**Light-and-sound toy robot: product brief**

**Who and why**
- For children of three and up who play on the floor, and for parents who want songs, words and stories without a screen.
- A retail toy brand sells it and has it made under contract.

**What it does**
- Rolls about by itself at 0.15 to 0.3 m/s on smooth indoor floors. When it meets a wall or a chair leg, it finds a new way without help.
- Five large buttons on the front choose what it plays.
- Face, chest, ears and hands light up with the sound.
- A child can pose each arm through at least 110 degrees, starting from hanging down. The arm stays where it is put.
- White, with dark details and blue windows. The colours must not wear or scratch off.

**Limits**
- Fits a carton of 300 x 170 x 120 mm inside, arms down.
- At most 400 g with batteries.
- Runs on 4.5 V from AA cells (IEC LR6, up to 14.5 x 50.5 mm), at 2.5 W in full play, for 3 hours.

**Safety and abuse**
- EN 71-1 and EN IEC 62115. The cells are reached only with a tool, and the fastener stays with the toy.
- Survives 20 N pulled or pushed at a hand, against the end of the arm's travel.
- Survives 110 N for 10 s on the side of the head.

**Volume and price**
- 100,000 a year.
- Factory price of at most US$7 without cells.

**Maker**
- A contract toy factory with its own tool room, plastics shop, decoration and assembly lines. It buys in electronics and metal, rubber, textile and paper parts from the usual trade suppliers.

**Design reasoning**

## What the brief asks of the mechanics

At the 400 g limit the toy weighs 3.9 N. With the centre of gravity near the shoulder line, a drive axle 12 mm ahead of it and an idler axle 24 mm behind, the driven wheels carry two thirds, 2.6 N. Three loads size the rest:

- 20 N at a hand, 84 mm from the shoulder: 1,680 N·mm on the arm's stop.
- 110 N on an ear, backed by the other ear.
- A blocked drive, which happens at every wall.

## Getting away from walls for the price of one motor

| Choice | Taken | Weighed against it | Why that loses |
|---|---|---|---|
| Steering | One motor, wheels in a turret that turns without end | Two motors and a bumper switch | Second motor, second gear train, reversing drivers and a sensor, against a US$7 price |
| Reduction | Crown gear and two spur stages, 38.9:1 | One worm stage | At about 0.4 efficiency, 1 x 38.9 x 0.4 = 16 N·mm at the motor's rated load, little above the 12 that swing the turret, where the spur stages give 25 |
| Cells | Across the back | In the plinth | The turret and idler wheels leave no 57 x 45 mm space |
| Shells | Front and rear halves | Left and right halves | The seam would cut visor, keypad and battery door |
| Dark details | Moulded pieces in recesses | Masked spray | Ten sprayed areas that can scratch |

An upright shaft runs down the turret's axis and turns the drive axle through equal bevel gears. Its torque also tries to turn the turret. While the toy rolls freely, the tyres' grip holds the turret still. At a wall the torque rises until one tyre slides, and the turret swings to another heading. No sensor is needed and no wire enters the turret.

## Torque at the wheels, turret and shoulders

On 4.5 V a size 130 motor gives 1 mN·m at 8,000 rpm and 3.3 mN·m stalled. A regulator on the main board holds it to 3.8 V at most, which leaves 3.3 x 3.8 / 4.5 = 2.8 mN·m stalled. With 0.65 assumed for the gears:

| Axis | Needs | Has |
|---|---|---|
| Drive axle, to slip both tyres if the turret were held | 2.6 N x 0.8 x 10 mm = 21 N·mm | 1 x 38.9 x 0.65 = 25 N·mm; 70 stalled |
| Turret, to swing at a wall on tyres 13 mm off its axis | Drive and swing add up on one tyre, which slides at 2.6 / 2 x 0.8 / (1 / 20 + 1 / 26) = 12 N·mm while the other rolls | The same 25 N·mm; 70 stalled |
| Shoulder, to hold a pose | 20 g x 25 mm = 5 N·mm | About 50 N·mm of ring friction, estimated |

The regulator is there for the speed. With almost no load, 4.5 V would bring the motor near 8,000 / (1 - 1 / 3.3) = 11,500 rpm, or 0.31 m/s on 20 mm tyres. That is too fast, and fresh cells give 3 x 1.6 = 4.8 V. At 3.8 V it is 0.31 x 3.8 / 4.5 = 0.26 m/s. At the rated load the motor then runs at 11,500 x 3.8 / 4.5 x (1 - 1 / 2.8) = 6,200 rpm and the axle at 6,200 / 38.9 = 160 rpm, or 0.17 m/s.

The turret is 45 mm across in a 47 mm opening. It carries weight on a small thrust face under the gearbox. Ribs 0.5 mm above its roof take a hard push from below. Two pegs, 1 mm off the floor and 25 mm ahead of the drive axle, catch a forward tip.

Steel shafts run in greased moulded holes, which suits this speed and price. The upright shaft is stepped so that each pressed gear slides freely to its own seat.

## Arms that hold, but cannot wind up their wires

Each arm has a hollow 12 mm stub trapped between the body halves. A 2 mm rubber ring squeezed to 1.6 mm supplies friction. A plain plastic cone would lose its squeeze as it creeps.

The hand lamp's wires pass through the 7.2 mm bore, so the arm must stop. Two lugs meet shelves in the body, 129 degrees apart. At the hanging stop each lug takes 1,680 / 2 / 11.7 = 72 N. At the flange's edge that gives 72 x 3.7 / 16.3 = 16 MPa in ABS.

## Five buttons and one board

Four sector keys surround a round one, each with 1 mm of travel. One silicone mat supplies five springs and carries the carbon contacts, replacing five soldered switches. The board stands directly behind it.

Eleven lamps light face, chest, forehead, ears and hands. The visor and chest lamps stand in white hollows that spread their light.

## Materials and processes at 100,000 a year

| Pieces | Material | Process | What it asks of the shape |
|---|---|---|---|
| Head, body, arms, door, base | White ABS | Injection moulding | 1.5 to 1.6 mm main walls, draft, short screw bosses |
| Dark trim | Black ABS | Injection moulding | Pegs long enough to form heads |
| Visor, chest lens | Clear blue PS | Injection moulding | Facets on the inner face |
| Ears, hands | Translucent ABS | Injection moulding | Tougher than PS, since they hit the floor first |
| Keys; gearbox, turret, switch retainer | Blue; dark ABS | Injection moulding | Hollow keys, ribbed case |
| Gears | Acetal; second gear PA6 | Injection moulding | Thin webs, module 0.5 and 0.8 |
| Wheels; tyres | PP; TPE | Injection moulding | A bead in the rim keeps the tyre on |
| Key mat | Silicone | Press moulding | Contacts laid in the mould |
| Shafts | C10C steel | Cold heading | Heads, steps and knurls |
| Battery contacts | Nickel-plated DC01 | Stamping | Flat blank, legs folded at assembly |
| Contact springs | Spring steel | Coiling | Soldered to the plates |
| Main board, two lamp boards | FR4 | Etched and soldered by a supplier | Holes for screws and locating pins |

Half of each neck, ear and shoulder opening lies in each shell, so these holes form along the mould's pull. A 0.7 x 1.2 mm lip aligns the seam.

## Bought parts and wiring

Motor, 36 mm speaker, slide switch, lamps, gear pins, rings and connectors are stock items. All 31 general screws are 2.6 x 8 mm tapping screws. The battery door is opened more often, so its captive M2.5 screw runs in a threaded insert.

Plugs come in five sizes, one for each kind of load, so a motor plug cannot go into a lamp socket. The motor's leads leave through an open notch in the gearbox lid.

## Building it, and opening it again

1. Press the bevel gears and wheels on their shafts. Put turret and upright shaft into the gearbox from below, and press the last gear on from above. Complete turret and gearbox, then screw them over the idler axle to the base.
2. Stake lenses and trim to the front shells. Close hands, arms and head around their lamps and speaker.
3. Lay keys, mat and boards in the body front, and fit door insert, switch and battery contacts in the body rear. Add base, head and arms, plug in the leads and close the rear with six screws.
4. Fit the cells. The door slides 2.2 mm up under the rim on two tabs and four hooks, and is screwed shut.

Removing the rear exposes the plugs and board. Staked trim is not serviceable.

## Check against the brief

| Target | Verdict |
|---|---|
| Carton | Met: about 254 x 148 x 92 mm, arms down |
| 400 g | Missed: about 339 g without cells, by the model's volumes, and 3 x 23 = 69 g of cells make 408 g. Which walls, ribs and bosses can give up at least 8 g without weakening the shells has to be worked out; the model does not have this yet |
| 0.15 to 0.3 m/s | To be tested, also on weak cells: at the regulator's 3.8 V, 0.17 m/s at the motor's rated load and 0.26 m/s with almost none |
| Finds its way from walls | To be tested on each floor: on paper the turret swings at 12 N·mm, and the motor's rated load gives 25 |
| Five buttons | Met: a round key 12.6 mm across, and four around it to about 37 mm |
| Lit face, chest, ears and hands | Met: three lamps each in face and chest, one in each ear and hand |
| Arm range | Met: 129 degrees against 110 |
| Arm holds its pose | To be tested |
| Lasting colours | Met: coloured through, no paint |
| 4.5 V | Voltage met by three cells in series, but their fit is still open. The largest, 14.5 x 50.5 mm, find 56 mm between the contacts, but only 14.55 mm between bay floor and door ribs. That is too little for moulding tolerance, so the ribs must be lowered |
| 2.5 W | 0.55 A x 4.5 V = 2.5 W, estimated and without margin; to be tested |
| 3 hours | About 1.7 Ah / 0.55 A = 3.1 h; to be tested |
| 20 N at the hand | To be tested: the lug's 16 MPa is well below the yield of ABS, about 40, but the shelves, the raised stop and the twist of the split stub are still to be calculated |
| 110 N on the head | To be tested: the ribs behind an ear see 55 x 2 / 8 = 14 MPa, but the shell between the ears is not worked out |
| Cells behind a tool, fastener kept | Met: a cross-recess screw, whose 2.5 mm thread is kept by the door's 2.1 mm hole |
| EN 71-1, EN IEC 62115 | To be tested |
| US$7 | Not costed. One motor, one key mat, unpainted trim and common screws serve it |

Weak spots:

- The switch knob stands 3 mm proud of the back. A straight push of 30 N brings its retainer to about 38 MPa, near the yield of ABS. This stays open: the retainer must become thicker than its 2 mm before release.
- Motor pinion and crown gear are both acetal, as are the two bevel gears, so noise and wear depend on the grease. A long run must show whether one gear of each pair has to change to PA6.
- The low pegs and turret limit the toy to smooth floors.

design.py (build123d, millimetres) builds the pieces and their assembly, and ends with product, the parts list, where each made piece names the folder of its shop programs. Part 1 of 3:

FILE: design.py
"""Light and sound learning robot: a moulded floor toy on a self-steering drive, with five keys and two posable arms."""

import math
from bisect import bisect
from collections import namedtuple
from functools import cache, partial
from itertools import accumulate

from build123d import *


FRONT, REAR = -1, 1  # the two sides of a shell's parting plane, along y
LEFT, RIGHT = 1, -1  # the robot's own sides, along x
WALL, THIN_WALL = 1.6, 1.3
DRAFT = 0.75
LEAN = math.tan(math.radians(2))  # draft of the sculpted skins at their rim
SLOPE = math.tan(math.radians(DRAFT))
SHUT = math.tan(math.radians(3.5))  # lean of the faces on which cavity and core shut
PLAY = 0.15
ON_FLOOR = (Align.CENTER, Align.CENTER, Align.MIN)

# A row is one level of a sculpted skin: height, half width, depth to the front and the rear, fullness of each (2 is an ellipse),
# rise from the centre line to the sides, depth of the cleft between the legs, centre in x, and fall away from the parting plane.
Row = namedtuple("Row", "z w front rear n n_rear rise cleft x fall", defaults=(2, 2, 0, 0, 0, 0))

# Tapping screw 2.6 x 8 and its bosses
SCREW_D, SCREW_L, SCREW_HEAD_D, SCREW_HEAD_H = 2.6, 8, 4.9, 2.15
PILOT_D, PILOT_DEPTH, CLEAR_D = 2.1, 7.6, 2.9
BOSS_D, WELL_D, WELL_FLOOR, SPIGOT_H, LEAD_IN = 5.4, 5.6, 1.6, 1.6, 0.4
WELL_BOSS_D = WELL_D + 2.4
SHELL_BOSS_D, SHELL_BOSS_L = 2 * SCREW_D, 15  # a boss behind a glossy skin is short enough to be cored down to it; the rear's well reaches across the seam to meet it

# The halves of head, body and arms lap: a lip on the front one lies in a rebate of the rear one
LIP_T, LIP_H, LIP_PLAY = 0.7, 1.2, 0.1

# Trim lies in a shallow recess, and its pegs are staked behind the shell
RECESS, TRIM_GAP = 0.6, 0.05
PEG_D, PEG_HOLE_D, PEG_SEAT_D, PEG_COLLAR_D, STAKE_D, STAKE_H = 2.2, 2.4, 5.0, 3.4, 4.0, 0.9
DIAMOND_W, DIAMOND_H, DIAMOND_DEPTH, LENS_T = 4.0, 6.0, 0.45, 1.3

# Behind visor and chest lens lies a white reflector, in whose floor stand three wide-angle lamps
REFLECTOR_Y, LENS_PILLAR = -32.0, (4.6, 7.6)
REFLECTOR_BACK = REFLECTOR_Y + WALL
WINDOW_LAMPS = ((0, 1.5), (22, -1.5), (-22, -1.5))  # from the middle of their board
WIDE_LAMP_D, WIDE_LAMP_H, LAMP_FLANGE, LAMP_HOLE_D = 4.8, 4.8, 1.0, 6.0

# Body, from the floor
SKIRT_Z, NECK_Z = 5.0, 155.3
PLINTH = (Row(SKIRT_Z, 55.2, 49.5, 44.5, 3.1, 2, 0, 8, 0, -SLOPE), Row(6.5, 55.6, 50, 45, 3.1, 2, 0, 8), Row(14, 55.6, 50, 45, 3.1, 2, 0, 8),
          Row(20, 55.3, 49.6, 44.7, 3.1, 2, 0, 8), Row(21.5, 54.5, 48.9, 44, 3.1, 2, 0, 8), Row(22.2, 52, 47.6, 42.4, 3.15, 2, 0, 8.5))
LEGS = (PLINTH[-1], Row(30, 50.5, 46, 40.6, 3.2, 2, 1, 8.3), Row(38, 48.2, 42.6, 38.4, 3.25, 2, 2.5, 7), Row(44, 46.2, 39.8, 36.8, 3.2, 2, 4, 5.8),
        Row(50, 44.7, 38.8, 35.4, 3.05, 2, 8, 5.3), Row(57.8, 43, 38.2, 33.8, 3, 2.05, 13, 4.8), Row(59.3, 42.3, 37.6, 33.2, 3, 2.05, 13, 4.6), Row(60.2, 40.5, 35.7, 31.6, 2.95, 2.1, 13, 3.6))
BELT = (LEGS[-1], Row(66, 39.7, 35.3, 30.8, 2.9, 2.3, 12.7, 2.6), Row(70.5, 38.9, 35, 30, 2.85, 2.5, 12.3, 1.6), Row(72, 38, 34.4, 29.4, 2.8, 2.6, 12, 1))
BELLY = (BELT[-1], Row(73.8, 38.5, 36.8, 29.7, 2.6, 2.65, 11, 0.3), Row(79.5, 39.3, 40.2, 30, 2.35, 2.8, 8.5), Row(90, 40.1, 42.8, 30, 2.25, 3, 5.5),
         Row(100, 40.2, 43.2, 30, 2.25, 3, 3.5), Row(107.5, 39.7, 42.2, 30, 2.32, 3, 3))
CHEST = (BELLY[-1], Row(109.5, 40.3, 42.5, 30, 2.46, 3, 2.8), Row(115, 40.6, 42.7, 30, 2.68, 3, 1.5), Row(126, 40.6, 42.7, 30, 2.8, 3), Row(136, 40, 41.8, 29.5, 2.75, 3),
         Row(144, 38.2, 39.3, 28.5, 2.6, 2.8), Row(149, 35.2, 34.5, 27, 2.45, 2.5), Row(151.8, 30, 28.5, 24.4, 2.25, 2.2), Row(153.2, 25.4, 25, 22, 2.1, 2.1),
         Row(NECK_Z, 24.6, 24, 21, 2.1, 2.1, 0, 0, 0, SLOPE))
BODY = (PLINTH, LEGS, BELT, BELLY, CHEST)
BOOT = ((Row(17, 54.2, 48.6, 43.4, 3.15, 2), Row(24, 53.6, 48.2, 43.4, 3.2, 2), Row(38, 51, 45, 40.6, 3.25, 2, 0, 0, 0, 0.1), Row(48.6, 48.1, 42, 38.2, 3.25, 2, 0, 0, 0, 0.2),
         Row(51.6, 46.8, 40.4, 36.8, 3.2, 2, 0, 0, 0, 0.23), Row(53.2, 42.6, 36, 33, 3, 2, 0, 0, 0, 0.24)),)
BOOT_EDGE, BOOT_BEVEL = ((38, 10), (39.4, 31), (41.5, 45), (38, 60)), 0.7  # x and z of the ankle pads' inner edge, and its slope
POCKET = ((12, 68.8), (25, 69.2), (25, 80), (12, 76.5))
POCKET_H = 1.0
GATE_MARKS, GATE_MARK_D = (19, 70), 2.4
SHOULDER_Z, SHOULDER_X = 133.5, 41.5
YOKE = ((Row(22, 16, 20, 17), Row(27, 19.2, 24, 20), Row(33, 20.5, 24.6, 20.8, 2.1), Row(38.5, 20.1, 22.6, 20.4, 2.1), Row(40.8, 19.6, 20.9, 19.8), Row(SHOULDER_X, 18.7, 19.6, 18.8, 2, 2, 0, 0, 0, SLOPE)),)
BODY_SCREWS = [(hand * x, z, y) for x, z, y in ((21, 144.4, -32.7), (30, 64, -30.7), (43, 27, -34)) for hand in (LEFT, RIGHT)]  # x, z and the floor of the pilot
BEZEL_LINE = ((0, 142.4), (17, 141.7), (25.8, 139), (30.4, 130.8), (28.8, 123), (23.2, 119.8), (16.8, 122.4), (9.3, 127.2), (0, 129))
BEZEL_W, BEZEL_H, CHEST_LENS_H = 4.6, 2.2, 1.8
BEZEL_PEGS = [(hand * x, z) for x, z in ((9, 142.3), (26.6, 120.9)) for hand in (LEFT, RIGHT)]
CHEST_LENS_PEGS = [(hand * x, z) for x, z in ((17, 137.4), (19, 126)) for hand in (LEFT, RIGHT)]
CHEST_LAMP_Z = 134.2
KNEE = ((17.8, 48.2, 0.5), (31.9, 49.5, 0.5), (29.8, 59.8, 3.6), (18, 58.6, 3.6))  # x, z and radius of each corner
KNEE_H, KNEE_BOSS, KNEE_BOSS_D, KNEE_PEGS = 0.8, (24.7, 54.3), 7.6, [(20.8, 51.6), (28.4, 52.6)]
SHIN = ((9.4, 43.4, 0.6), (41.3, 46.3, 0.6), (39, 31.8, 2.2), (14.6, 30.4, 2.5))
SHIN_H, SHIN_RIB_H, SHIN_RIBS, SHIN_Z, SHIN_PEGS = 0.6, 0.9, 4, (30, 43), [(18, 37.5), (32, 38.5)]

# Head, from the axis of the ears
HEAD_Z = 198.0
CHIN_Z = NECK_Z + 0.2 - HEAD_Z
HEAD = ((Row(CHIN_Z, 24, 26, 21.5, 2.1, 2.1, 0, 0, 0, -SLOPE), Row(-40.5, 28.6, 34.5, 27, 2.2, 2.2), Row(-37.5, 32.6, 40.2, 31, 2.3, 2.2), Row(-32, 37.7, 44.3, 35.5, 2.36, 2.2),
         Row(-21, 43.8, 47.3, 40.5, 2.33, 2.1), Row(-9, 46.2, 48.5, 42.5, 2.23), Row(3, 46.4, 48, 42.5, 2.13), Row(16, 44.2, 45.2, 39.5, 2.08, 1.95), Row(28, 38.6, 39.8, 34, 2.02, 1.9),
         Row(37, 31.4, 32.6, 27.5, 2, 1.9), Row(43.5, 22.2, 23.4, 19.5, 2, 1.95), Row(47.3, 12.6, 13.3, 11.2), Row(48.8, 4, 4.2, 3.6)),)
CREST_SECTION = ((0, 0), (2.2, -1), (3.7, -3.8), (6.3, -7), (7.5, -12), (6.5, -16), (3.6, -19), (0, -20))  # half of it, from its top
CREST_ROOM = ((0, -1.8), (1.1, -2.6), (2.3, -4.8), (4.8, -7.8), (5.9, -12), (5, -15.3), (2.8, -17.6), (0, -18.4))
CREST_FRONT = ((0, 55.7, 1.06), (7, 55.5, 1.05), (14, 55, 1.04), (21, 54, 1.03), (27, 52.8, 1.02), (31.5, 51.6, 1.01), (34.6, 50.6, 0.99), (36.6, 49.7, 0.95), (37.7, 48.9, 0.88), (38.2, 48.1, 0.8))  # depth, top and scale
CREST_REAR = ((0, 55.7, 1.06), (4.5, 55.1, 1.05), (9, 53.7, 1.03), (13.5, 51.5, 1.01), (18, 48.4, 0.99), (22, 45, 0.96), (25.5, 41, 0.93), (28.5, 36.6, 0.89), (30.6, 32, 0.83), (32, 26, 0.75))
CREST_RAKE, BROW_LAMP_Z, BROW_LAMP_RING = 0.28, 39.2, (4.6, 6.2)
RIDGE_X, RIDGE_R, RIDGE_H, RIDGE_LENGTH = 21.8, 4.3, 2.7, {FRONT: 27.5, REAR: 27}
RIDGE_TAPER = ((0, 1), (0.48, 0.975), (0.76, 0.95), (0.86, 0.89), (0.93, 0.74), (0.98, 0.5), (1, 0.25))  # share of the length, and of the radius
EAR_COLLAR_X, EAR_COLLAR_R, EAR_R, EAR_RIM_H, EAR_H, EAR_FLANGE = 48.0, 18.8, 15.8, 4.2, 9.0, 1.2
EAR_WALL, EAR_RINGS, EAR_DOTS, EAR_DOT_ROWS = 1.5, (3.6, 6.6), 12, ((9, 0.4), (11.8, 0.6))  # radius of each row, and of its dots
EAR_DOME_EDGE, EAR_RISE = EAR_R - 1.6, EAR_H - EAR_RIM_H
EAR_DOME_R = (EAR_DOME_EDGE ** 2 + EAR_RISE ** 2) / (2 * EAR_RISE)
EAR_FOOT, EAR_KEY_W, EAR_LAMP_Z, EAR_KEEPER = -WALL - 0.4, 2.0, 1.0, (2.0, 12)
VISOR = ((35.2, -3.4), (37, 6.2), -8.2, 13.7)  # lower and upper corner, height of the lower and upper edge on the centre line
VISOR_SINK, VISOR_FLOOR, VISOR_BEVEL, VISOR_GAP, VISOR_LAMP_Z = 1.0, 3.3, 1.6, 0.3, 2.8
VISOR_PEGS = [(hand * 18, z) for z in (-5, 9.9) for hand in (LEFT, RIGHT)]
BROW = ((41.3, 7.4), (39.8, 15.2), 17, 27.9)
BROW_H, BROW_END, BROW_PEGS = 1.1, -21.4, [(-25, 19), (0, 22.5), (25, 19)]
MOUTH = ((8.6, -35.2), (9.9, -21.6))
MOUTH_RIBS, MOUTH_H, MOUTH_RIB_H = 4, 0.35, 0.7
HEAD_SCREWS = [(hand * x, z, y) for x, z, y in ((14, 32, -31.4), (25, -24, -37.4)) for hand in (LEFT, RIGHT)]
NECK_SPIGOT, NECK_WALL, NECK_FLOOR, NECK_FLANGE, NECK_FLANGE_T = (18.5, 15), 2.5, 3.0, 2.2, 2.4
SPEAKER_D, SPEAKER_T, SPEAKER_Y, SPEAKER_Z, SOUND_HOLE_D, SOUND_PITCH = 36, 3.0, 34.0, -2.0, 2.0, 5.5

# Arm, hanging straight from the shoulder axis, with x outward from its centre line
ARM_X, ARM_ANGLE = 59.0, 39
ARM_RANGE = (-90, ARM_ANGLE)  # from raised to hanging straight down
ARM_ROOT = SHOULDER_X + 0.5 - ARM_X
SHOULDER = ((Row(ARM_ROOT, 19, 19.6, 19, 2, 2, 0, 0, 0, -SLOPE), Row(-10, 19.4, 20.3, 18.4, 2.05, 2, 0, 0, 0), Row(-2, 19.2, 21.1, 16.8, 2.15, 2, 0, 0, 1.2), Row(5.5, 16.8, 21, 14.4, 2.15, 2, 0, 0, 2.6),
             Row(10.5, 13.8, 18, 11.4, 2.15, 2, 0, 0, 2.8), Row(13, 10.6, 13.4, 8.4, 2.1, 2, 0, 0, 2), Row(14.1, 5, 6, 4, 2, 2, 0, 0, 1, SLOPE)),)
WRIST_Z = -55.5
CUFF = (Row(WRIST_Z, 10.6, 8.4, 9.6, 2.3, 2.3, 0, 0, 0, -SLOPE), Row(-54.6, 11.5, 9.3, 10.5, 2.3, 2.3), Row(-52.5, 11.7, 9.5, 10.7, 2.3, 2.3), Row(-51.4, 11.3, 9.1, 10.3, 2.3, 2.3))
FOREARM = (CUFF[-1], Row(-49.5, 12.4, 10.2, 12.2, 2.4, 2.45, 0, 0, -0.1), Row(-42, 13.5, 11.2, 15, 2.5, 2.6, 0, 0, -0.4), Row(-34, 13.3, 11.2, 15.4, 2.5, 2.6, 0, 0, -0.2),
           Row(-30.5, 12.9, 10.8, 14.6, 2.5, 2.6, 0, 0, 0.2), Row(-28.6, 12, 9.7, 13.4, 2.5, 2.6, 0, 0, 0.5))
UPPER_ARM = (FOREARM[-1], Row(-23, 12.3, 10.6, 14.4, 2.5, 2.6, 0, 0, 0.5), Row(-14, 12.5, 11.6, 14.8, 2.5, 2.55, 0, 0, 0.6), Row(-6, 11.6, 12, 12.4, 2.4, 2.2, 0, 0, 0.2), Row(0, 9, 10, 9, 2.2, 2.2))
ARM = (CUFF, FOREARM, UPPER_ARM)
ELBOW_Z, ELBOW_R, ELBOW_X = -26, 6.0, 14.4
BICEPS_STUD, BICEPS_STUD_D = (-2, -24.6), 4.0
ARM_SCREWS = [(3, -9, -14), (-0.5, -40, -9)]
CAP = ((ARM_ROOT + 0.3, -1.4), (-4, 0.2), (5.6, 12.5), (-3, 17), (ARM_ROOT + 0.3, 15.8))
CAP_H, CAP_END, CAP_PEGS = 0.65, -10.6, [(-10.5, 9.5), (-2, 9.5)]
FOREARM_PLATE = ((-4.2, -47.6, 1.2), (3.5, -47.6, 1.2), (3.9, -32.4, 1.2), (-5.8, -32.4, 1.2))
PLATE_H, PLATE_RIB_H, PLATE_RIBS, PLATE_PEGS = 0.55, 0.4, 7, [(-0.7, -34.6), (-0.4, -45.4)]
STUB_D, STUB_BORE, STUB_FLANGE_D, STUB_FLANGE_T = 12.0, 7.2, 16.0, 2.4
LUG_R, LUG_W, STOP_T = 14.0, 7.0, 2.4  # two lugs to an arm, which bear 20 N at the hand
RING_CORD, RING_GAP = 2.0, 1.6  # greased O-ring 12 x 2 of 50 Shore, squeezed by a fifth: about 50 N mm of friction against 5 of weight
WRIST_NECK, WRIST_FLANGE, WRIST_FLANGE_T = (5.6, 4.0), 1.6, 1.5

# Hand, in the arm's coordinates
HAND_WALL, HAND_TOP = 1.4, WRIST_Z - 0.2
PALM = ((Row(-80, 3.5, 1.8, 1.5, 2, 2, 0, 0, 3.6), Row(-77.5, 8, 5, 3.4, 2.3, 2.3, 0, 0, 3.8), Row(-70.5, 11.2, 9.1, 5.4, 2.4, 2.3, 0, 0, 2.8), Row(-64, 12.2, 10, 6.8, 2.35, 2.3, 0, 0, 1.2),
         Row(-59, 10.9, 8.9, 7.5, 2.3, 2.3, 0, 0, 0.4), Row(HAND_TOP, 9.6, 7.6, 7.8, 2.3, 2.3, 0, 0, 0.2, SLOPE)),)
FINGERS = ((-0.4, -1.6, -62, -83, 4.8, 9.9), (3.9, 4, -63, -84, 4.3, 10.4), (7.4, 9.4, -61, -81.5, 4.7, 7.9), (-6, -10.2, -60, -77.5, 4.1, 6.8))  # x at root and tip, z of root and tip, half width, height
HAND_PLATE, HAND_PLATE_H = ((-4.8, -66, 1), (8, -66, 1), (6.6, -56.6, 0.6), (-5.2, -56.6, 0.6)), 0.5
HAND_PINS, HAND_PIN_D = [(4, -79.5), (9.8, -65), (-7.4, -64)], 1.8

# Keys and what lies behind them
KEY_Z, KEY_FACE_Y, KEY_DOME_R, KEY_TRAVEL, KEY_BEVEL = 102.0, -48.6, 120, 1.0, (2.8, 2.2)
KEY_R, KEY_ARC_SHIFT, KEY_INNER_R, CENTRE_KEY_R, KEY_GAP, KEY_PLAY, KEY_WALL = 19.6, 5, 7.8, 6.3, 1.5, 0.2, 1.2
KEY_SEAT_Y, KEY_FLANGE, KEY_FLANGE_T, KEY_POST_D, DOME_PITCH = -36.5, 0.65, 2.8, 3.4, 9.4  # a flange too deep to slip behind its neighbour
BOARD_Y, BOARD_T, MAT_T, MAT_R, DOME_H = -28.0, 1.2, 1.0, 22.6, 4.2
PILL_D, PILL_T = 3.0, 0.5
BOARD_OUTLINE = ((-27.5, 18), (27.5, 18), (27.5, -8), (12, -30.5), (-12, -30.5), (-27.5, -8))  # from the keypad's centre
BOARD_SCREWS = [(-24, 12), (24, 12), (0, -27)]
MAT_PINS, PIN_D, PIN_HOLE_D = [(0, -19), (-16, 0)], 2.0, 2.2  # pins that locate the mat and the lamp boards
LAMP_BOARD, LAMP_BOARD_HOLE_X, LAMP_PITCH, LEAD_HOLE_D = (52, 14), 11, 2.54, 0.9
LAMP_BOARD_Y = REFLECTOR_BACK + PILOT_DEPTH

# JST connectors, a size of its own for each kind of load, so that a plug makes contact only in a socket that is wired for it
Connector = namedtuple("Connector", "socket plug span socket_size plug_size seat")  # span: between the two poles that are used
CONNECTORS = {"PH2": Connector("B2B-PH-SM4-TB, 2 poles, 2 A", "PHR-2, 2 poles, 2 A", 2, (7.9, 5, 6.6), (5.8, 3.6, 6.8), 1.8),
              "PH3": Connector("B3B-PH-SM4-TB, 3 poles, 2 A", "PHR-3, 3 poles, 2 A", 4, (9.9, 5, 6.6), (7.8, 3.6, 6.8), 1.8),
              "ZH2": Connector("B2B-ZR-SM4-TF, 2 poles, 1 A", "ZHR-2, 2 poles, 1 A", 1.5, (6, 3.7, 5.2), (4.5, 2.4, 5), 1.4),
              "GH2": Connector("BM02B-GHS-TBT, 2 poles, 1 A", "GHR-02V-S, 2 poles, 1 A", 1.25, (5.75, 4.25, 4.05), (3.75, 2.8, 5.7), 1),
              "SH2": Connector("BM02B-SRSS-TB, 2 poles, 1 A", "SHR-02V-S, 2 poles, 1 A", 1, (4, 2.9, 4.25), (3, 1.8, 5), 1)}
SOCKETS = {"supply": ("PH2", -12, -15), "motor": ("PH3", 12, -15), "speaker": ("ZH2", -11, 12), "head lamps": ("GH2", 0, 12), "chest lamps": ("GH2", 11, 12),
           "left hand": ("SH2", -22, -1), "right hand": ("SH2", 22, -1)}  # and their places on the board

# Cell bay for three AA cells (IEC LR6), its door and the switch
BACK_Y, PACK_W, PACK_Z, PACK_H = 32.0, 70, 105.5, 69
BAY_Z, BAY_H, BAY_FLOOR_Y, CELL_PITCH, CELL_Y = 111, 45, 14.8, 15, 22
CELL_D, CELL_L = 14.3, 50.3
CONTACT_X, CONTACT_T, CONTACT_W, CONTACT_H, CONTACT_LEG = 28.0, 0.46, 10, 12, (4, 6.5)
CONTACT_EYE_D, CONTACT_EYE_Y = 1.5, 2 - CONTACT_LEG[1]
FOLD_Y, FOLD_R, FOLD_ANGLE = 0.35 - THIN_WALL, 0.5, 70  # of each leg, behind the floor of the bay
BAY_W = 2 * (CONTACT_X + CONTACT_T + 0.1)
SPRING_D, SPRING_WIRE, SPRING_FREE = 4.6, 0.5, 8.5
SPRING_L = 2 * CONTACT_X - CELL_L
DOOR_W, DOOR_H, DOOR_T, DOOR_TAB_X, DOOR_TAB_W, DOOR_SLIDE = 61, 49, 1.5, 15, 8, 2.2
DOOR_SCREW, DOOR_TONGUE_W, DOOR_WELL = (-8, 81.5), 12, 2.3
HOOK_ZS, HOOK_W, HOOK_T, HOOK_ROOT, HOOK_REACH, HOOK_PLAY = (93, 120), 4, 1.8, 2, 1.8, 0.2  # on both sides of the door; they slide under the rim with its tabs
CAPTIVE_D, CAPTIVE_L, CAPTIVE_THREAD, CAPTIVE_WAIST, CAPTIVE_HOLE_D = 2.5, 10, 4, 1.8, 2.1  # M2.5; its thread is run through the door once, which then keeps it by its waist
INSERT_D, INSERT_L = 3.5, 4
INSERT_Y = BACK_Y - DOOR_T - DOOR_WELL - CAPTIVE_THREAD - 0.6  # deep enough for the undone screw to slide with the door
SWITCH_AT, SWITCH_SIZE, SWITCH_KNOB, SWITCH_TRAVEL = (14, 78), (11.6, 5.6, 5.0), 3.0, 3.0
RETAINER_Y, RETAINER_SIZE, RETAINER_SCREW_X = 23.6, (25, 9, 2.0), 9.2

PLATE_Z, PLATE_T, SHELF_W, SHELF_T, SHELF_LAP, SHELF_MOUTH = 7.6, 1.6, 11, 1.2, 5, (1.6, 0.7)
SHELVES = {FRONT: ((21, (-1, 1)), (36, (1,))), REAR: ((11, (-1, 1)), (36, (-1, 1)))}  # x, and whether below or above the plate
RIB_T, RIB_TOP, CROSS_RIB_Y, BEAM = 1.2, 22.0, 12.5, ((-42, 12), (-30, 22), (16, 22), (34.5, 12))  # y and z of the beams' upper edge
BASE_SCREWS, BASE_LUG_Y, BASE_LUG_X = [(hand * 40, 18) for hand in (LEFT, RIGHT)], -31.5, 45
PEGS, PEG_FOOT_D, PEG_FOOT_Z = [(-37, -37), (37, -37)], 4.0, 1.0
SHAFT_D, JOURNAL_D, BEVEL_SEAT_D, TIP_D, SHAFT_HEAD, SHAFT_POINT = 2.0, 2.5, 2.6, 1.9, (3.6, 0.8), 0.3  # each seat is wider than all that its gear passes on the way
AXLE_PLAY, GEAR_PLAY, PRESS, LIGHT_PRESS = 0.2, 0.1, 0.05, 0.03  # on the diameter; the seats' fine knurls stand 0.05 proud, and are drawn plain
TURRET_Y, TURRET_D, TURRET_OPENING, TURRET_Z, TURRET_TOP, TURRET_COVER_Z = -12, 45, 47, 5.0, 22.8, 2.0
COLLAR_D, TURRET_SCREW_Y, AXLE_WALL_X = 7.0, 14, 7.7
WHEEL_D, WHEEL_RIM_D, WHEEL_W, WHEEL_X, WHEEL_BORE_L = 20, 16, 5, 9.8, 4.5
HUB_H, WEB_T, BEAD_H, BEAD_W, TYRE_STRETCH = 0.7, 1.4, 0.5, 1.2, 0.8
IDLER_D, IDLER_W, IDLER_Y, IDLER_X, SADDLE_X = 18, 5, 24, 19.6, 18.3
MODULE, BACKLASH, PINION_SHIFT = 0.5, 0.1, 0.3
MOTOR_TEETH, CROWN_TEETH, PINION_TEETH, WHEEL_TEETH = 10, 30, 10, 36
BEVEL_MODULE, BEVEL_TEETH, BEVEL_Z = 0.8, 12, (3.3, 5.8, 7.5)  # small end, back and hub end, from the apex
HUB_D, WIDE_HUB_D, ROOT_R = 4.6, 5.2, 0.12
CENTRES = MODULE * (PINION_TEETH + WHEEL_TEETH) / 2
IDLE_AT = (-CENTRES * math.cos(math.radians(30)), TURRET_Y + CENTRES * math.sin(math.radians(30)))
CROWN_AT = (IDLE_AT[0], IDLE_AT[1] + CENTRES)
CASE_Z, CASE_TOP = 28.0, 50.6
CASE = ((-34, -24, 4), (34, -24, 4), (34, 16.5, 4), (21, 28, 4), (-21, 28, 4), (-34, 12, 4))
BEAM_X, CASE_SCREWS, LEAD_NOTCH = 28.4, [(-25.5, 4), (16, -15)], (28.5, -5)
CASE_FEET = [(hand * x, y) for x, y in ((BEAM_X, TURRET_Y), (10, 16.5)) for hand in (LEFT, RIGHT)]  # beside the turret, and beside the idler axle
TURRET_STOP = 0.5  # over the turret's rim lie ribs, which take a hard push from below
GEAR_Z, GEAR_W, CROWN_Z, MOTOR_Z = CASE_Z + THIN_WALL + 0.1, 2.6, 38.0, 42.6
MOTOR_X, MOTOR_SIZE, MOTOR_NOSE, MOTOR_TAIL, MOTOR_SHAFT_L = CROWN_AT[0] + 13.5, (20, 15, 25), (6, 1.6), (10, 2), 9.5  # motor 130
MOTOR_FLAT, MOTOR_PINION_Z = 1.7, (2, 4.5, 10.5)  # across the shaft's flat; hub, teeth and closed end of the pinion, from the motor's face
UPRIGHT_TOP, GEAR_PIN_L, GEAR_PIN_Z = 42.6, 20, 25
RATIO = CROWN_TEETH / MOTOR_TEETH * (WHEEL_TEETH / PINION_TEETH) ** 2
MOTOR_RPM, MOTOR_NM, MOTOR_STALL_NM, GEAR_EFFICIENCY = 6200, 0.001, 0.0028, 0.65  # at the 3.8 V to which the board holds the motor


# Sculpted skins

@cache
def flow(rows):
    """Close rows on smooth curves that pass through the given ones and never overshoot them."""
    steps = [math.hypot(b.z - a.z, max(abs(v - u) for u, v in zip(a[1:4], b[1:4]))) for a, b in zip(rows, rows[1:])]
    rates = [[(v - u) / h for u, v in zip(a, b)] for a, b, h in zip(rows, rows[1:], steps)]
    inner = [[3 * (g + h) * p * q / ((g + 2 * h) * q + (2 * g + h) * p) if p * q > 0 else 0 for p, q in zip(a, b)] for a, b, g, h in zip(rates, rates[1:], steps, steps[1:])]
    slopes, out = [rates[0], *inner, rates[-1]], []
    for k, h in enumerate(steps):
        count = math.ceil(h / 0.15)
        for t in (i / count for i in range(count)):
            out.append(Row(*((1 + 2 * t) * (1 - t) ** 2 * a + t * (1 - t) ** 2 * h * p + t * t * (3 - 2 * t) * b + t * t * (t - 1) * h * q
                             for a, b, p, q in zip(rows[k], rows[k + 1], slopes[k], slopes[k + 1]))))
    return (*out, rows[-1])


def between(rows, marks, mark):
    """The row at which a rising list of marks, one for each row, reaches mark."""
    k = min(max(bisect(marks, mark), 1), len(rows) - 1)
    t = (mark - marks[k - 1]) / (marks[k] - marks[k - 1])
    return Row(*(a + (b - a) * t for a, b in zip(rows[k - 1], rows[k])))


@cache
def levels(zones, inset=0):
    """The rows of a whole skin and their heights, inset by a wall (or raised, if that is negative)."""
    rows = [zones[0][0], *(row for zone in zones for row in flow(zone)[1:])]
    heights = [row.z for row in rows]
    if inset:
        low, high, pick, out = heights[0] + max(inset, 0), heights[-1] - max(inset, 0), min if inset > 0 else max, []
        for z in (low, *(z for z in heights[::2] if low + 0.02 < z < high - 0.02), high):
            near = [(q, math.copysign(math.sqrt(max(inset ** 2 - (q.z - z) ** 2, 0)), inset)) for q in rows[bisect(heights, z - abs(inset)):bisect(heights, z + abs(inset))]]
            w, front, rear = (pick(q[i] - t for q, t in near) for i in (1, 2, 3))
            if min(w, front, rear) > 0.5:
                out.append(between(rows, heights, z)._replace(w=w, front=front, rear=rear))
        rows = [out[0]._replace(fall=rows[0].fall), *out[1:-1], out[-1]._replace(fall=rows[-1].fall)]
    return rows, [row.z for row in rows]


def spot(row, angle, side):
    """A point of a row: angle runs from 0 at the +x rim over the centre line to pi."""
    depth, n = (row.front, row.n) if side == FRONT else (row.rear, row.n_rear)
    c, s = math.cos(angle), abs(math.sin(angle))
    k = (abs(c) ** n + s ** n) ** (-1 / n)
    x = (row.w - LEAN * depth * s * k) * c * k
    y = (depth - row.cleft * (1 if side == FRONT else 0.5) * math.exp(-abs(x) / 9)) * s * k
    return Vector(row.x + x, side * y, row.z + row.rise * abs(x) / row.w - row.fall * y)


def skin_y(zones, x, z, side=FRONT, inset=0):
    """Where a line along y meets the skin."""
    rows, heights = levels(zones, inset)
    level = z
    for _ in range(4):
        row, low, high = between(rows, heights, level), 0, math.pi
        for _ in range(18):
            point = spot(row, (low + high) / 2, side)
            low, high = ((low + high) / 2, high) if point.X > x else (low, (low + high) / 2)
        level += z - point.Z
    return point.Y


def stations(rows, step, bend=0):
    """Rows at even steps along the profile, closer where it bends."""
    moves = [(b.z - a.z, b.w - a.w, b.front - a.front) for a, b in zip(rows, rows[1:])]
    ways = [Vector(move).normalized() for move in moves]
    turns = [(b - a).length for a, b in zip(ways, [*ways[1:], ways[-1]])]
    marks = [0, *accumulate(math.hypot(*move) + bend * sum(turns[max(k - 8, 0):k + 9]) / 17 for k, move in enumerate(moves))]
    count = max(2 * round(marks[-1] / step / 2), 10) - 1
    count += 2 * (count % 10 == 7)  # at these counts the loft is a plain cubic
    return [between(rows, marks, marks[-1] * k / count) for k in range(count + 1)]


def lofted(runs, side):
    """A solid on one side of the plane y = 0 through runs of rows, with a crease where two runs meet."""
    cleft = any(row.cleft or row.rise for run in runs for row in run)
    spans, count = (((0, math.pi / 2), (math.pi / 2, math.pi)), 10) if cleft else (((0, math.pi),), 14)

    def curve(row, start, end):
        angles, nudge = [start + (end - start) * k / count for k in range(count + 1)], (end - start) / count / 200
        ways = [(spot(row, start + nudge, side) - spot(row, start, side)) * 200, (spot(row, end, side) - spot(row, end - nudge, side)) * 200]
        return Edge.make_spline([spot(row, a, side) for a in angles], ways, parameters=list(range(count + 1)), scale=False)

    faces = [Shell.make_loft([Wire([curve(row, *span)]) for row in run]).face() for run in runs for span in spans]
    rim = [edge for face in faces for edge in face.edges() if abs((edge @ 0.5).Y) < 1e-4]
    for row in (runs[0][0], runs[-1][-1]):
        for span in spans:
            edge = curve(row, *span)
            corners = [edge @ 1, Vector(row.x, 0, row.z), edge @ 0] if cleft else [edge @ 1, edge @ 0]
            lines = [Edge.make_line(a, b) for a, b in zip(corners, corners[1:])]
            faces.append(Face(Wire([edge, *lines])))
            rim += [line for line in lines if abs((line @ 0.5).Y) < 1e-4]
    solid = Solid(Shell([*faces, Face(Wire.combine(rim, 1e-4)[0])]))
    return solid.fix()


@cache
def hull(zones, side, inset=0, span=None, step=3.5):
    """One half of a sculpted skin as a solid; inset by a wall, and only between two heights if span is given."""
    if not inset and not span:
        return lofted([stations(flow(zone), step + 1, 7) for zone in zones], side)
    rows = [row for row in levels(zones, inset)[0] if not span or span[0] <= row.z <= span[1]]
    return lofted([stations(rows, step)], side)


def ribbed(zones, side, raised, span, count, height):
    """The skin raised, with rounded ribs that run across it between two heights."""
    rows, heights = levels(zones, -raised)
    pitch, runs = (span[1] - span[0]) / count, []
    for k in range(-1, count + 1):
        run = []
        for t in (0, 0.15, 0.32, 0.5, 0.68, 0.85, 1):
            row, swell = between(rows, heights, span[0] + (k + t) * pitch), 4 * t * (1 - t) * height * (0 <= k < count)
            run.append(row._replace(w=row.w + swell, front=row.front + swell))
        runs.append(run)
    return lofted(runs, side)


def diamonds(zones, inset, angle, span):
    """The inset skin as a field of low four-sided pyramids, to the given angle from the centre line."""
    rows, heights = levels(zones, inset)
    reach = between(rows, heights, sum(span) / 2).w * math.radians(angle)
    across, up = 2 * round(reach / DIAMOND_W), math.ceil((span[1] - span[0]) / DIAMOND_H * 2)

    def point(i, j):
        row = between(rows, heights, span[0] + j * DIAMOND_H / 2)
        sink = DIAMOND_DEPTH * ((i + j) % 2)
        return spot(row._replace(w=row.w - sink, front=row.front - sink), math.pi / 2 - math.radians(angle) * i / across, FRONT)

    grid = {(i, j): point(i, j) for i in range(-across, across + 1) for j in range(up + 1)}
    facets = []
    for i, j in grid:
        if (i + j) % 2:
            for a, b in (((1, 0), (0, 1)), ((0, 1), (-1, 0)), ((-1, 0), (0, -1)), ((0, -1), (1, 0))):
                corners = [(i, j), (i + a[0], j + a[1]), (i + b[0], j + b[1])]
                if all(c in grid for c in corners):
                    facets.append([grid[c] for c in corners])
    border = [grid[c] for c in (*((i, 0) for i in range(-across, across)), *((across, j) for j in range(up)), *((i, up) for i in range(across, -across, -1)), *((-across, j) for j in range(up, 0, -1)))]
    behind = [Vector(p.X, 1, p.Z) for p in border]
    facets += [behind, *([border[k - 1], border[k], behind[k], behind[k - 1]] for k in range(len(border)))]
    return Solid(Shell([Face(Wire.make_polygon(corners)) for corners in facets])).fix()


# Plain features along the pull of a shell's mould

def facing(y):
    """The plane at y on which x and z are drawn."""
    return Plane.XZ.offset(-y)


def prism(sketch, y0=-70, y1=0):
    """An outline in x and z, drawn from y0 to y1."""
    return Solid.extrude(facing(y0) * sketch.face(), (0, y1 - y0, 0))


def flared(outline, grow, y0, y1):
    """An outline, given as a function of how far it is grown, that widens from y0 toward y1."""
    return Solid.make_loft([facing(y) * outline(grow + abs(y - y0) * math.tan(math.radians(0.6))).wire() for y in (y0, y1)], True)


def post(x, z, d, y0, y1, draft=0.6):
    """A round post or hole of diameter d at y0 that widens toward y1."""
    plane, length = Plane((x, y0, z), z_dir=(0, y1 - y0, 0)), abs(y1 - y0)
    return Solid.make_cone(d / 2, d / 2 + length * math.tan(math.radians(draft)), length, plane) if draft else Solid.make_cylinder(d / 2, length, plane)


def pillar(x, y, d, z0, z1, draft=0.6):
    """An upright post or hole of diameter d at z0 that widens toward z1."""
    return post(x, -y, d, z0, z1, draft).rotate(Axis.X, 90)


def pilot(x, z, mouth, way, depth=PILOT_DEPTH):
    """The hole for a tapping screw that enters at y = mouth and runs that way along y."""
    return post(x, z, PILOT_D - depth * math.tan(math.radians(0.6)), mouth + way * depth, mouth - way)


def upright_pilot(x, y, mouth, way, depth=PILOT_DEPTH):
    return pilot(x, -y, mouth, way, depth).rotate(Axis.X, 90)


def upright(x, y, w, d, z0, z1, r=0, draft=DRAFT):
    """An upright rib or pocket of w by d at z0 that widens toward z1."""
    return block(x, -y, w, d, z0, z1, r, draft).rotate(Axis.X, 90)


def block(x, z, w, h, y0, y1, r=0, draft=DRAFT):
    """A rib or pocket of w by h at y0 that widens toward y1."""
    grow = abs(y1 - y0) * math.tan(math.radians(draft))
    wires = [Wire.make_rect(w + 2 * g, h + 2 * g) for g in (0, grow)]
    wires = [wire.fillet_2d(r + g, wire.vertices()) if r else wire for wire, g in zip(wires, (0, grow))]
    return Solid.make_loft([facing(y) * Pos(x, z) * wire for y, wire in zip((y0, y1), wires)], True)


def oval(size, z0, z1, side, grow=0, ends=(-SLOPE, SLOPE)):
    """Half of an upright oval neck or flange, with drafted ends."""
    w, d = size[0] + grow, size[1] + grow
    return lofted([[Row(z0, w, d, d, fall=ends[0]), Row(z1, w, d, d, fall=ends[1])]], side)


def crosswise(solid, hand=LEFT):
    """Lays a skin that was lofted upward along x, toward that hand."""
    return mirrored(solid.mirror(Plane((0, 0, 0), z_dir=(1, 0, -1))), hand)


def barrel(r, x0, x1, side, z=0, hand=LEFT, ends=(-SLOPE, SLOPE)):
    """Half of a cylinder along x, with drafted ends."""
    corners = [(x0 - ends[0] * y, side * y) for y in (0, r + 1)] + [(x1 - ends[1] * y, side * y) for y in (r + 1, 0)]
    wedge = Solid.extrude(Face(Wire.make_polygon([(x, y, z - r - 1) for x, y in corners])), (0, 0, 2 * r + 2))
    return mirrored(Solid.make_cylinder(r, x1 - x0 + 4, Plane((x0 - 2, 0, z), x_dir=(0, -side, 0), z_dir=(1, 0, 0))) & wedge, hand)


def mirrored(shape, hand):
    return shape if hand == LEFT else shape.mirror(Plane.YZ)


def both(shape):
    return [shape, shape.mirror(Plane.YZ)]


def plaque(corners, grow=0):
    """A polygon with a radius at each corner."""
    with BuildSketch() as sketch:
        Polygon(*[corner[:2] for corner in corners], align=None)
        for x, y, *radius in corners:
            if radius:
                fillet(sketch.vertices().sort_by_distance((x, y, 0))[0], radius[0])
        if grow:
            offset(amount=grow)
    return sketch.sketch


def band(sizes, radius, grow=0):
    """A band across the face, bounded above and below by arcs."""
    (x0, z0), (x1, z1), low, high = sizes
    with BuildSketch() as sketch:
        with BuildLine():
            ThreePointArc((-x0, z0), (0, low), (x0, z0))
            Line((x0, z0), (x1, z1))
            ThreePointArc((x1, z1), (0, high), (-x1, z1))
            Line((-x1, z1), (-x0, z0))
        make_face()
        fillet(sketch.vertices(), radius)
        if grow:
            offset(amount=grow)
    return sketch.sketch


def lead_in(corner, way, across, length):
    """The wedge that chamfers an edge through corner: it runs out at the ends of the vectors way and across."""
    corner, way, across = Vector(corner), Vector(way), Vector(across)
    along = way.cross(across).normalized() * length
    return Solid.extrude(Face(Wire.make_polygon([corner - along / 2 + p for p in (way * 1.3 - across * 0.3, across * 1.3 - way * 0.3, (way + across) * -0.3)])), along)


def spigot(x, z, d, y0, y1):
    """A post along y with a chamfered tip at y1."""
    neck = y1 - math.copysign(LEAD_IN, y1 - y0)
    return post(x, z, d, neck, y0, 0.5) + post(x, z, d - 2 * LEAD_IN, y1, neck, 45)


def spigot_seat(x, z, d, y0, y1):
    """The socket for such a post: its floor lies at y0, and its chamfered mouth at y1."""
    way = math.copysign(1, y1 - y0)
    return post(x, z, d + 2 * PLAY, y0, y1 + way) + post(x, z, d + 2 * PLAY - 0.2, y1 - way * (LEAD_IN + 0.1), y1 + way * 0.2, 45)


def meeting(floor):
    """Where a shell's boss meets the well of the other half."""
    return min(floor + SHELL_BOSS_L, 0)


def screw_bosses(places, side, depth):
    """The bosses of one half shell and their holes: pilots in the front half, wells in the rear, which take the front's spigots."""
    bosses, holes = [], []
    for x, z, floor in places:
        y = meeting(floor)
        tip = y + SPIGOT_H
        if side == FRONT:
            bosses.append(spigot(x, z, SHELL_BOSS_D, -depth, tip))
            holes.append(post(x, z, PILOT_D + 0.08 - 2 * (tip - floor) * math.tan(math.radians(0.5)), floor, tip + 1, 0.5))
        else:
            bosses.append(post(x, z, WELL_BOSS_D, y + 0.1, depth))
            holes += [spigot_seat(x, z, SHELL_BOSS_D, tip, y + 0.1), post(x, z, CLEAR_D, y, tip + 3, 0), post(x, z, WELL_D, tip + WELL_FLOOR, depth)]
    return bosses, holes


def past_seam(bosses):
    """What of these bosses reaches across the seam, into the other half."""
    return [boss.split(facing(math.copysign(0.5, boss.center().Y)), Keep.TOP if boss.center().Y > 0 else Keep.BOTTOM) for boss in bosses]


def seam_face(form, side, inset, gaps=(), grow=0):
    """The face of a half form on the seam, less the gaps (x, z, width, height) at which the lap is left out."""
    face = min(form(side, inset).faces().filter_by(Plane.XZ), key=lambda face: abs(face.center().Y))
    return face.cut(*(facing(0) * Pos(x, z) * Face(Wire.make_rect(w + 2 * grow, h + 2 * grow)) for x, z, w, h in gaps)) if gaps else face


def lip(form, gaps):
    """The lip on the inner half of a front shell's rim."""
    strips = seam_face(form, FRONT, WALL - LIP_T, gaps, 2 * PLAY).cut(seam_face(form, FRONT, WALL))
    return [Solid.extrude(strip, (0, LIP_H, 0)) for strip in strips.faces()]


def rebate(form, gaps, grow=0):
    """The room for that lip in the rear shell."""
    return [Solid.extrude(face, (0, LIP_H + PLAY + grow, 0)) for face in seam_face(form, REAR, WALL - LIP_T - LIP_PLAY - grow, gaps, -grow).faces()]


def hollow(form, side, gaps):
    """The room inside a half shell."""
    return form(side, WALL) if side == FRONT else form(side, WALL).fuse(*rebate(form, gaps))


def seat_y(zones, x, z):
    """The level of the flat seat on which a peg is staked."""
    r = PEG_SEAT_D / 2
    return round(max(skin_y(zones, x + r * math.cos(k * math.pi / 4), z + r * math.sin(k * math.pi / 4), FRONT, WALL) for k in range(8)) + 0.4, 1)


def peg_seats(zones, places):
    """The seats behind a shell for the pegs of its trim, and their holes."""
    seats = [(x, z, seat_y(zones, x, z)) for x, z in places]
    return [post(x, z, PEG_SEAT_D, y, y - 12, 1) for x, z, y in seats], [post(x, z, PEG_HOLE_D, y + 0.2, y - 14, 0) for x, z, y in seats]


def pegs(zones, places, staked, root, seat=None):
    """The pegs of a piece of trim, as staked or as moulded; root is the inset at which they begin, and seat the level on which they are staked."""
    out = []
    for x, z in places:
        y, start = seat or seat_y(zones, x, z), skin_y(zones, x, z, FRONT, root) - 3
        if staked:
            out.append(post(x, z, PEG_D, y, start) + post(x, z, STAKE_D, y, y + STAKE_H, 0))
        else:
            tip = STAKE_H * (STAKE_D / PEG_D) ** 2 + 0.1
            out.append(post(x, z, PEG_D - 2 * tip * math.tan(math.radians(0.6)), y + tip, start))
    return out


def collars(zones, places, floor, span):
    """The shoulders on a lens's pegs, by which it stands on the floor of its recess."""
    feet = [(x, z, skin_y(zones, x, z, FRONT, floor)) for x, z in places]
    return [post(x, z, PEG_COLLAR_D, y + 2, y - 6) - hull(zones, FRONT, floor - TRIM_GAP, span) for x, z, y in feet]


def lens_pillars(places, middle):
    """The pillars at the wall of a reflector, on which its lens stands."""
    w, h = LENS_PILLAR
    return [block(x, z + math.copysign((h - w) / 2, z - middle), w, h, -48, REFLECTOR_Y + 1, w / 2 - 0.1, 0.5) for x, z in places]


def reflector_fittings(z, places):
    """Behind a reflector: the screw post and the pin that carry its lamp board, and the holes for screw, lamps and pegs."""
    x, y = LAMP_BOARD_HOLE_X, LAMP_BOARD_Y
    posts = [post(x, z, BOSS_D, y, REFLECTOR_BACK - 0.5), post(-x, z, 3.2, y, REFLECTOR_BACK - 0.5), spigot(-x, z, PIN_D - 0.05, y - 1, y + BOARD_T + 0.8)]
    lamps = [post(u, z + v, LAMP_HOLE_D, REFLECTOR_BACK + 0.5, REFLECTOR_Y - 0.5, 0) for u, v in WINDOW_LAMPS]
    return posts, [pilot(x, z, y, -1, PILOT_DEPTH - 0.2), *lamps, *(post(u, v, PEG_HOLE_D, REFLECTOR_BACK + 0.2, -50) for u, v in places)]


# Head

HEAD_GAPS = ((0, 0, 120, 2 * EAR_COLLAR_R + 2), (0, CHIN_Z, 80, 2 * NECK_FLOOR + 3))  # in the lap, at ears and neck
HEAD_FACE = (-16, 36)  # the heights between which visor and brow band lie


def crest(side, inset=0):
    """The tall crest over the head; at the front it ends in the raked face that carries the lamp."""
    rows, wires, share = CREST_FRONT if side == FRONT else CREST_REAR, [], inset / WALL
    section = [(x + (u - x) * share, z + (v - z) * share) for (x, z), (u, v) in zip(CREST_SECTION, CREST_ROOM)]
    for depth, top, size, *_ in stations(flow(tuple(Row(*row, 0) for row in (rows[:6] if inset and side == FRONT else rows))), 2.2, 6):
        half = [(x * size, top + z * size) for x, z in section]
        rake = CREST_RAKE * depth / rows[-1][0] if side == FRONT and not inset else 0
        depth *= 1 + (WALL - inset) / 30 if inset and side == FRONT else 1 - inset / rows[-1][0]
        points = [(x, side * (depth - rake * (z - BROW_LAMP_Z)), z) for x, z in (*half[::-1], *((-x, z) for x, z in half[1:-1]))]
        points = points[1:] + points[:1]
        wires.append(Wire([Edge.make_spline(points, periodic=True, parameters=list(range(len(points) + 1)))]))
    return Solid.make_loft(wires)

def ridge(side, inset=0):
    """One of the two low ridges beside the crest, an arched bead that follows the head."""
    rows, length, wires = [row for row in levels(HEAD)[0] if row.z > 5], RIDGE_LENGTH[side] - inset, []
    for y, r, *_ in stations(flow(tuple(Row(share * length, size * (RIDGE_R - inset), 0, 0) for share, size in RIDGE_TAPER)), 2, 4):
        share = y / length
        crown = between(rows, [(RIDGE_X / row.w) ** 2 + (y / (row.front if side == FRONT else row.rear)) ** 2 for row in rows], 1).z
        centre = crown + RIDGE_H - RIDGE_R + (share ** 2 * 1.6 if side == FRONT else -share ** 3 * 1.5)
        half = [(0.97 * r + 1.1, 0.26 * r - 5), (0.97 * r + 0.55, 0.26 * r - 2.2), (0.97 * r, 0.26 * r), (0.61 * r, 0.79 * r)]
        points = [(RIDGE_X - 0.8 + u, side * y, centre + v) for u, v in (*half, (0, r), *((-u, v) for u, v in half[::-1]))]
        wires.append(Wire([Edge.make_spline(points, parameters=list(range(9))), Edge.make_line(points[-1], points[0])]))
    return Solid.make_loft(wires)


def ear_collar(side, inset=0):
    r, x = EAR_COLLAR_R - 0.85 * inset, EAR_COLLAR_X - inset
    if inset:
        return barrel(r, 30, x, side)
    rows = [Row(30, r + 0.6, r + 0.6, r + 0.6), Row(x - 1, r, r, r)], [Row(x - 1 + math.sin(a), *[r - 1 + math.cos(a)] * 3, fall=SLOPE * a / 1.3) for a in (0, 0.3, 0.65, 1, 1.3)]
    return crosswise(lofted(rows, side))


def visor_edge(grow, y=None, inset=0):
    """The visor's outline, on the plane at y or else on the inset skin."""
    edges = []
    for edge in band(VISOR, 1.5, grow).edges().sort_by(lambda edge: math.atan2(edge.center().Y, edge.center().X + 0.1)):
        points = [edge @ (k / 8) for k in range(9)]
        edges.append(Edge.make_spline([(p.X, y or skin_y(HEAD, p.X, p.Y, FRONT, inset), p.Y) for p in points], parameters=list(range(9))))
    return Wire(edges)


def visor_hollow(inset=0):
    """The reflector in which the visor lies, with its bevelled rim; at its ends the floor follows the face."""
    floor = hull(HEAD, FRONT, VISOR_FLOOR + inset, HEAD_FACE)
    deep = block(0, 0, 100, 60, REFLECTOR_Y + inset, -60, 0, 0)
    if inset:
        return flared(partial(band, VISOR, 1.5), inset, -12, -55) - (floor - deep)
    rim = VISOR_GAP + VISOR_BEVEL * 1.3
    walls = Solid.make_loft([visor_edge(-0.1, -12), visor_edge(VISOR_GAP, inset=VISOR_SINK), visor_edge(rim, inset=-0.3 * VISOR_SINK), visor_edge(rim + 0.5, -55)], True)
    return walls - (floor - deep.cut(*lens_pillars(VISOR_PEGS, VISOR_LAMP_Z)))


@cache
def head_form(side, inset=0):
    """The solid shape of half the head, or of the room inside it."""
    with BuildPart() as form:
        add(hull(HEAD, side, inset, step=4.5))
        add([crest(side, inset), *both(ridge(side, inset)), *both(ear_collar(side, inset))])
        if side == FRONT:
            add(visor_hollow(inset), mode=Mode.SUBTRACT)
    return form.part


def head_openings(side, grow=0):
    """The half holes in the rim for the ears and the neck."""
    ears = barrel(EAR_R + PLAY + grow, EAR_COLLAR_X - WALL - 1, EAR_COLLAR_X + 2, side, ends=(-SLOPE, SHUT))
    return [*both(ears), oval(NECK_SPIGOT, CHIN_Z - 7, CHIN_Z + NECK_FLOOR + 1, side, grow - NECK_WALL, (-SHUT, SLOPE))]


def head_shell(side, bosses, holes):
    """Half the head with its neck spigot on a thicker floor, hollowed around the given bosses."""
    flange_top = NECK_Z - WALL - PLAY - HEAD_Z
    keeper = block(EAR_COLLAR_X + EAR_FOOT - EAR_FLANGE - 0.1 - EAR_KEEPER[0] / 2, 0, *EAR_KEEPER, side * (EAR_R - EAR_WALL), side * (EAR_COLLAR_R + 4), 0, 0.6)  # behind the ear's flange
    floor = block(0, CHIN_Z, 80, 2 * NECK_FLOOR, -side, side * 50)
    with BuildPart() as shell:
        add(head_form(side))
        add([oval(NECK_SPIGOT, flange_top - 1, CHIN_Z + 1, side), oval(NECK_SPIGOT, flange_top - NECK_FLANGE_T, flange_top, side, NECK_FLANGE)])
        add(hollow(head_form, side, HEAD_GAPS).cut(*bosses, *both(keeper), floor), mode=Mode.SUBTRACT)
        add(head_openings(side), mode=Mode.SUBTRACT)
        add(lip(head_form, HEAD_GAPS) if side == FRONT else past_seam(bosses[:len(HEAD_SCREWS)]))
        add(holes, mode=Mode.SUBTRACT)
    return shell.part


def brow_lamp_y():
    """Where the flange of the forehead lamp seats."""
    return -CREST_FRONT[-1][0] + 7.2


def make_head_front():
    bosses, holes = screw_bosses(HEAD_SCREWS, FRONT, 50)
    for more in (peg_seats(HEAD, BROW_PEGS), reflector_fittings(VISOR_LAMP_Z, VISOR_PEGS)):
        bosses, holes = bosses + more[0], holes + more[1]
    (x0, z0), (x1, z1) = MOUTH
    ear_key = block(EAR_COLLAR_X + EAR_FOOT - 0.5, 0, 2.8, EAR_KEY_W, -EAR_R - PLAY - 0.05, -EAR_COLLAR_R - 4)
    face = Plane((0, -CREST_FRONT[-1][0], BROW_LAMP_Z), x_dir=(1, 0, 0), z_dir=(0, -1, CREST_RAKE))
    with BuildPart() as head:
        add(head_shell(FRONT, [*bosses, post(0, BROW_LAMP_Z, 7.4, brow_lamp_y(), -40, 1), *both(ear_key)], []))
        add(flared(partial(band, BROW, 0.6), PLAY, BROW_END + PLAY, -55) - hull(HEAD, FRONT, RECESS, HEAD_FACE), mode=Mode.SUBTRACT)
        mouth = prism(plaque(((-x0, z0, 1), (x0, z0, 1), (x1, z1, 1), (-x1, z1, 1)))) & ribbed(HEAD, FRONT, MOUTH_H, (z0 - 0.1, z1 + 0.1), MOUTH_RIBS, MOUTH_RIB_H)
        add(mouth - hull(HEAD, FRONT, RECESS, (-40, -16)))
        with BuildSketch(face.offset(-0.3)):
            Ellipse(*BROW_LAMP_RING)
        extrude(amount=0.9)
        add([*holes, post(0, BROW_LAMP_Z, 5.15, brow_lamp_y() + 1, -45), post(0, BROW_LAMP_Z, 5.4, -CREST_FRONT[-1][0] + 1.2, -45, 20)], mode=Mode.SUBTRACT)
    return head.part


def make_head_rear():
    bosses, holes = screw_bosses(HEAD_SCREWS, REAR, 50)
    seat = post(0, SPEAKER_Z, SPEAKER_D + 3.2, SPEAKER_Y - SPEAKER_T, 50).cut(post(0, SPEAKER_Z, SPEAKER_D + 0.2, SPEAKER_Y, 20), post(0, SPEAKER_Z, SPEAKER_D - 2.6, 51, 20))
    with BuildPart() as head:
        add(head_shell(REAR, [*bosses, seat], holes))
        with BuildSketch(facing(SPEAKER_Y)):
            with Locations((0, SPEAKER_Z)):
                Circle(SOUND_HOLE_D / 2)
                for ring in (1, 2):
                    with PolarLocations(ring * SOUND_PITCH, 6 * ring):
                        Circle(SOUND_HOLE_D / 2)
        extrude(amount=-20, mode=Mode.SUBTRACT)
    return head.part


def make_brow_band(staked=True):
    with BuildPart() as brow:
        add(flared(partial(band, BROW, 0.6), 0, BROW_END, -55))
        add(hull(HEAD, FRONT, RECESS - TRIM_GAP, HEAD_FACE), mode=Mode.SUBTRACT)
        add(pegs(HEAD, BROW_PEGS, staked, RECESS))
        add(hull(HEAD, FRONT, -BROW_H, HEAD_FACE), mode=Mode.INTERSECT)
    return brow.part


def make_visor(staked=True):
    with BuildPart() as visor:
        add(prism(band(VISOR, 1.5)))
        add(hull(HEAD, FRONT, VISOR_SINK, HEAD_FACE), mode=Mode.INTERSECT)
        add(diamonds(HEAD, VISOR_SINK + LENS_T, 72, (-11, 16)), mode=Mode.SUBTRACT)
        for stems in (collars(HEAD, VISOR_PEGS, VISOR_FLOOR, HEAD_FACE), pegs(HEAD, VISOR_PEGS, staked, VISOR_SINK + LENS_T, REFLECTOR_BACK)):
            add([stem & hull(HEAD, FRONT, VISOR_SINK + 0.6, HEAD_FACE) for stem in stems])
    return visor.part


def ear_dome_z(r):
    """The height of the ear's dome over the collar at radius r."""
    return EAR_H - EAR_DOME_R + math.sqrt(EAR_DOME_R ** 2 - r ** 2)


def make_ear_dome():
    """Along z, from the face of the collar; the socket in it holds a 3 mm lamp, and a notch in its flange keys it."""
    foot, edge, bore = EAR_FOOT, EAR_DOME_EDGE, EAR_R - EAR_WALL
    with BuildPart() as ear:
        with BuildSketch(Plane.XZ):
            with BuildLine():
                Polyline((bore - 0.4, EAR_RIM_H - EAR_WALL), (bore, foot - EAR_FLANGE), (EAR_R + 0.8, foot - EAR_FLANGE), (EAR_R + 0.8, foot), (EAR_R, foot), (EAR_R - 0.2, EAR_RIM_H - 1))
                RadiusArc((EAR_R - 0.2, EAR_RIM_H - 1), (EAR_R - 1.2, EAR_RIM_H), -1)
                Line((EAR_R - 1.2, EAR_RIM_H), (edge, EAR_RIM_H))
                ThreePointArc((edge, EAR_RIM_H), (edge / 2, ear_dome_z(edge / 2)), (0, EAR_H))
                Polyline((0, EAR_H), (0, EAR_H - EAR_WALL), (1.53, EAR_H - EAR_WALL), (1.6, EAR_LAMP_Z), (2.6, EAR_LAMP_Z), (2.7, ear_dome_z(2.7) - EAR_WALL))
                ThreePointArc((2.7, ear_dome_z(2.7) - EAR_WALL), (8, ear_dome_z(8) - EAR_WALL), (bore - 0.4, EAR_RIM_H - EAR_WALL))
            make_face()
            with Locations(*[(r, ear_dome_z(r) - 0.25) for r in EAR_RINGS]):
                Circle(0.6)
        revolve(axis=Axis.Z)
        for r, dot in EAR_DOT_ROWS:
            with Locations((0, 0, ear_dome_z(r) - 0.9)), PolarLocations(r, EAR_DOTS, 15):
                Cone(dot + 0.5, dot, 1.2, align=ON_FLOOR)
        with Locations((0, -EAR_R - 1.05, foot - EAR_FLANGE)):
            Box(EAR_KEY_W + 2 * PLAY, 2, EAR_FLANGE, align=ON_FLOOR, mode=Mode.SUBTRACT)
    return ear.part


# Body

BREAST, THIGHS = (112, 149), (24, 57)  # the spans of height for which the skin under bezel and leg trim is called up
BODY_GAPS = ((0, 0, 130, 2 * PLATE_Z + 5), (0, SHOULDER_Z, 100, 2 * LUG_R - 6), (0, NECK_Z, 2 * (NECK_SPIGOT[0] + NECK_FLANGE + 1), 12),
             (0, 52, 110, 4), (0, 72, 100, 7), (0, 84, 100, 4))  # in the lap, at base, shoulders and neck, and at the creases of boots, hips and belt


def goggle(share, grow=0):
    """A point of the bezel's centre line, moved outward by grow, and the outward direction; share runs round the left half from the top."""
    line = goggle_line()
    way = line % share
    out = Vector(-way.Y, way.X)
    return line @ share + out * grow, out


@cache
def goggle_line():
    return Edge.make_spline([Vector(at) for at in BEZEL_LINE], [(1, 0), (-1, 0)])


def goggle_outline(grow):
    return Face(Wire(both(Edge.make_spline([goggle(k / 24, grow)[0] for k in range(25)], [(1, 0), (-1, 0)]))))


def ankle_pad(side, inset=0):
    """The raised pad on the outside of the left boot, with a bevelled inner edge."""
    wires = []
    for x, z in BOOT_EDGE:
        depth = abs(skin_y(BODY, x, z, side))
        edge = [(x + 2 * inset + BOOT_BEVEL * (y - depth), side * y, z) for y in (-1, 60)]
        wires.append(Wire.make_polygon([*edge, (90, side * 60, z), (90, -side, z)]))
    return hull(BOOT, side, inset, step=2.5) & Solid.make_loft(wires, True)


@cache
def body_form(side, inset=0):
    """The solid shape of half the body, or of the room inside it."""
    with BuildPart() as form:
        add(hull(BODY, side, inset, step=2.5))
        add(both(crosswise(hull(YOKE, side, inset)).moved(Pos(0, 0, SHOULDER_Z))))
        add(both(ankle_pad(side, inset * 1.1)))
        if side == REAR:
            add(backpack(inset))
        else:
            add(chest_reflector(inset), mode=Mode.SUBTRACT)
    return form.part


def chest_reflector(inset=0):
    """The hollow behind the chest lens."""
    walls = flared(goggle_outline, inset - BEZEL_W / 2 - 0.7, REFLECTOR_Y + inset, -50)
    return walls if inset else walls.cut(*lens_pillars(CHEST_LENS_PEGS, CHEST_LAMP_Z))


def backpack(inset=0):
    """The raised flat back that holds the cell bay."""
    with BuildPart() as pack:
        add(block(0, PACK_Z, PACK_W - 2 * inset, PACK_H - 2 * inset, BACK_Y - inset, 4, 7 - inset, 2))
        fillet(pack.faces().sort_by(Axis.Y)[-1].edges(), 2.4 - inset)
    return pack.part
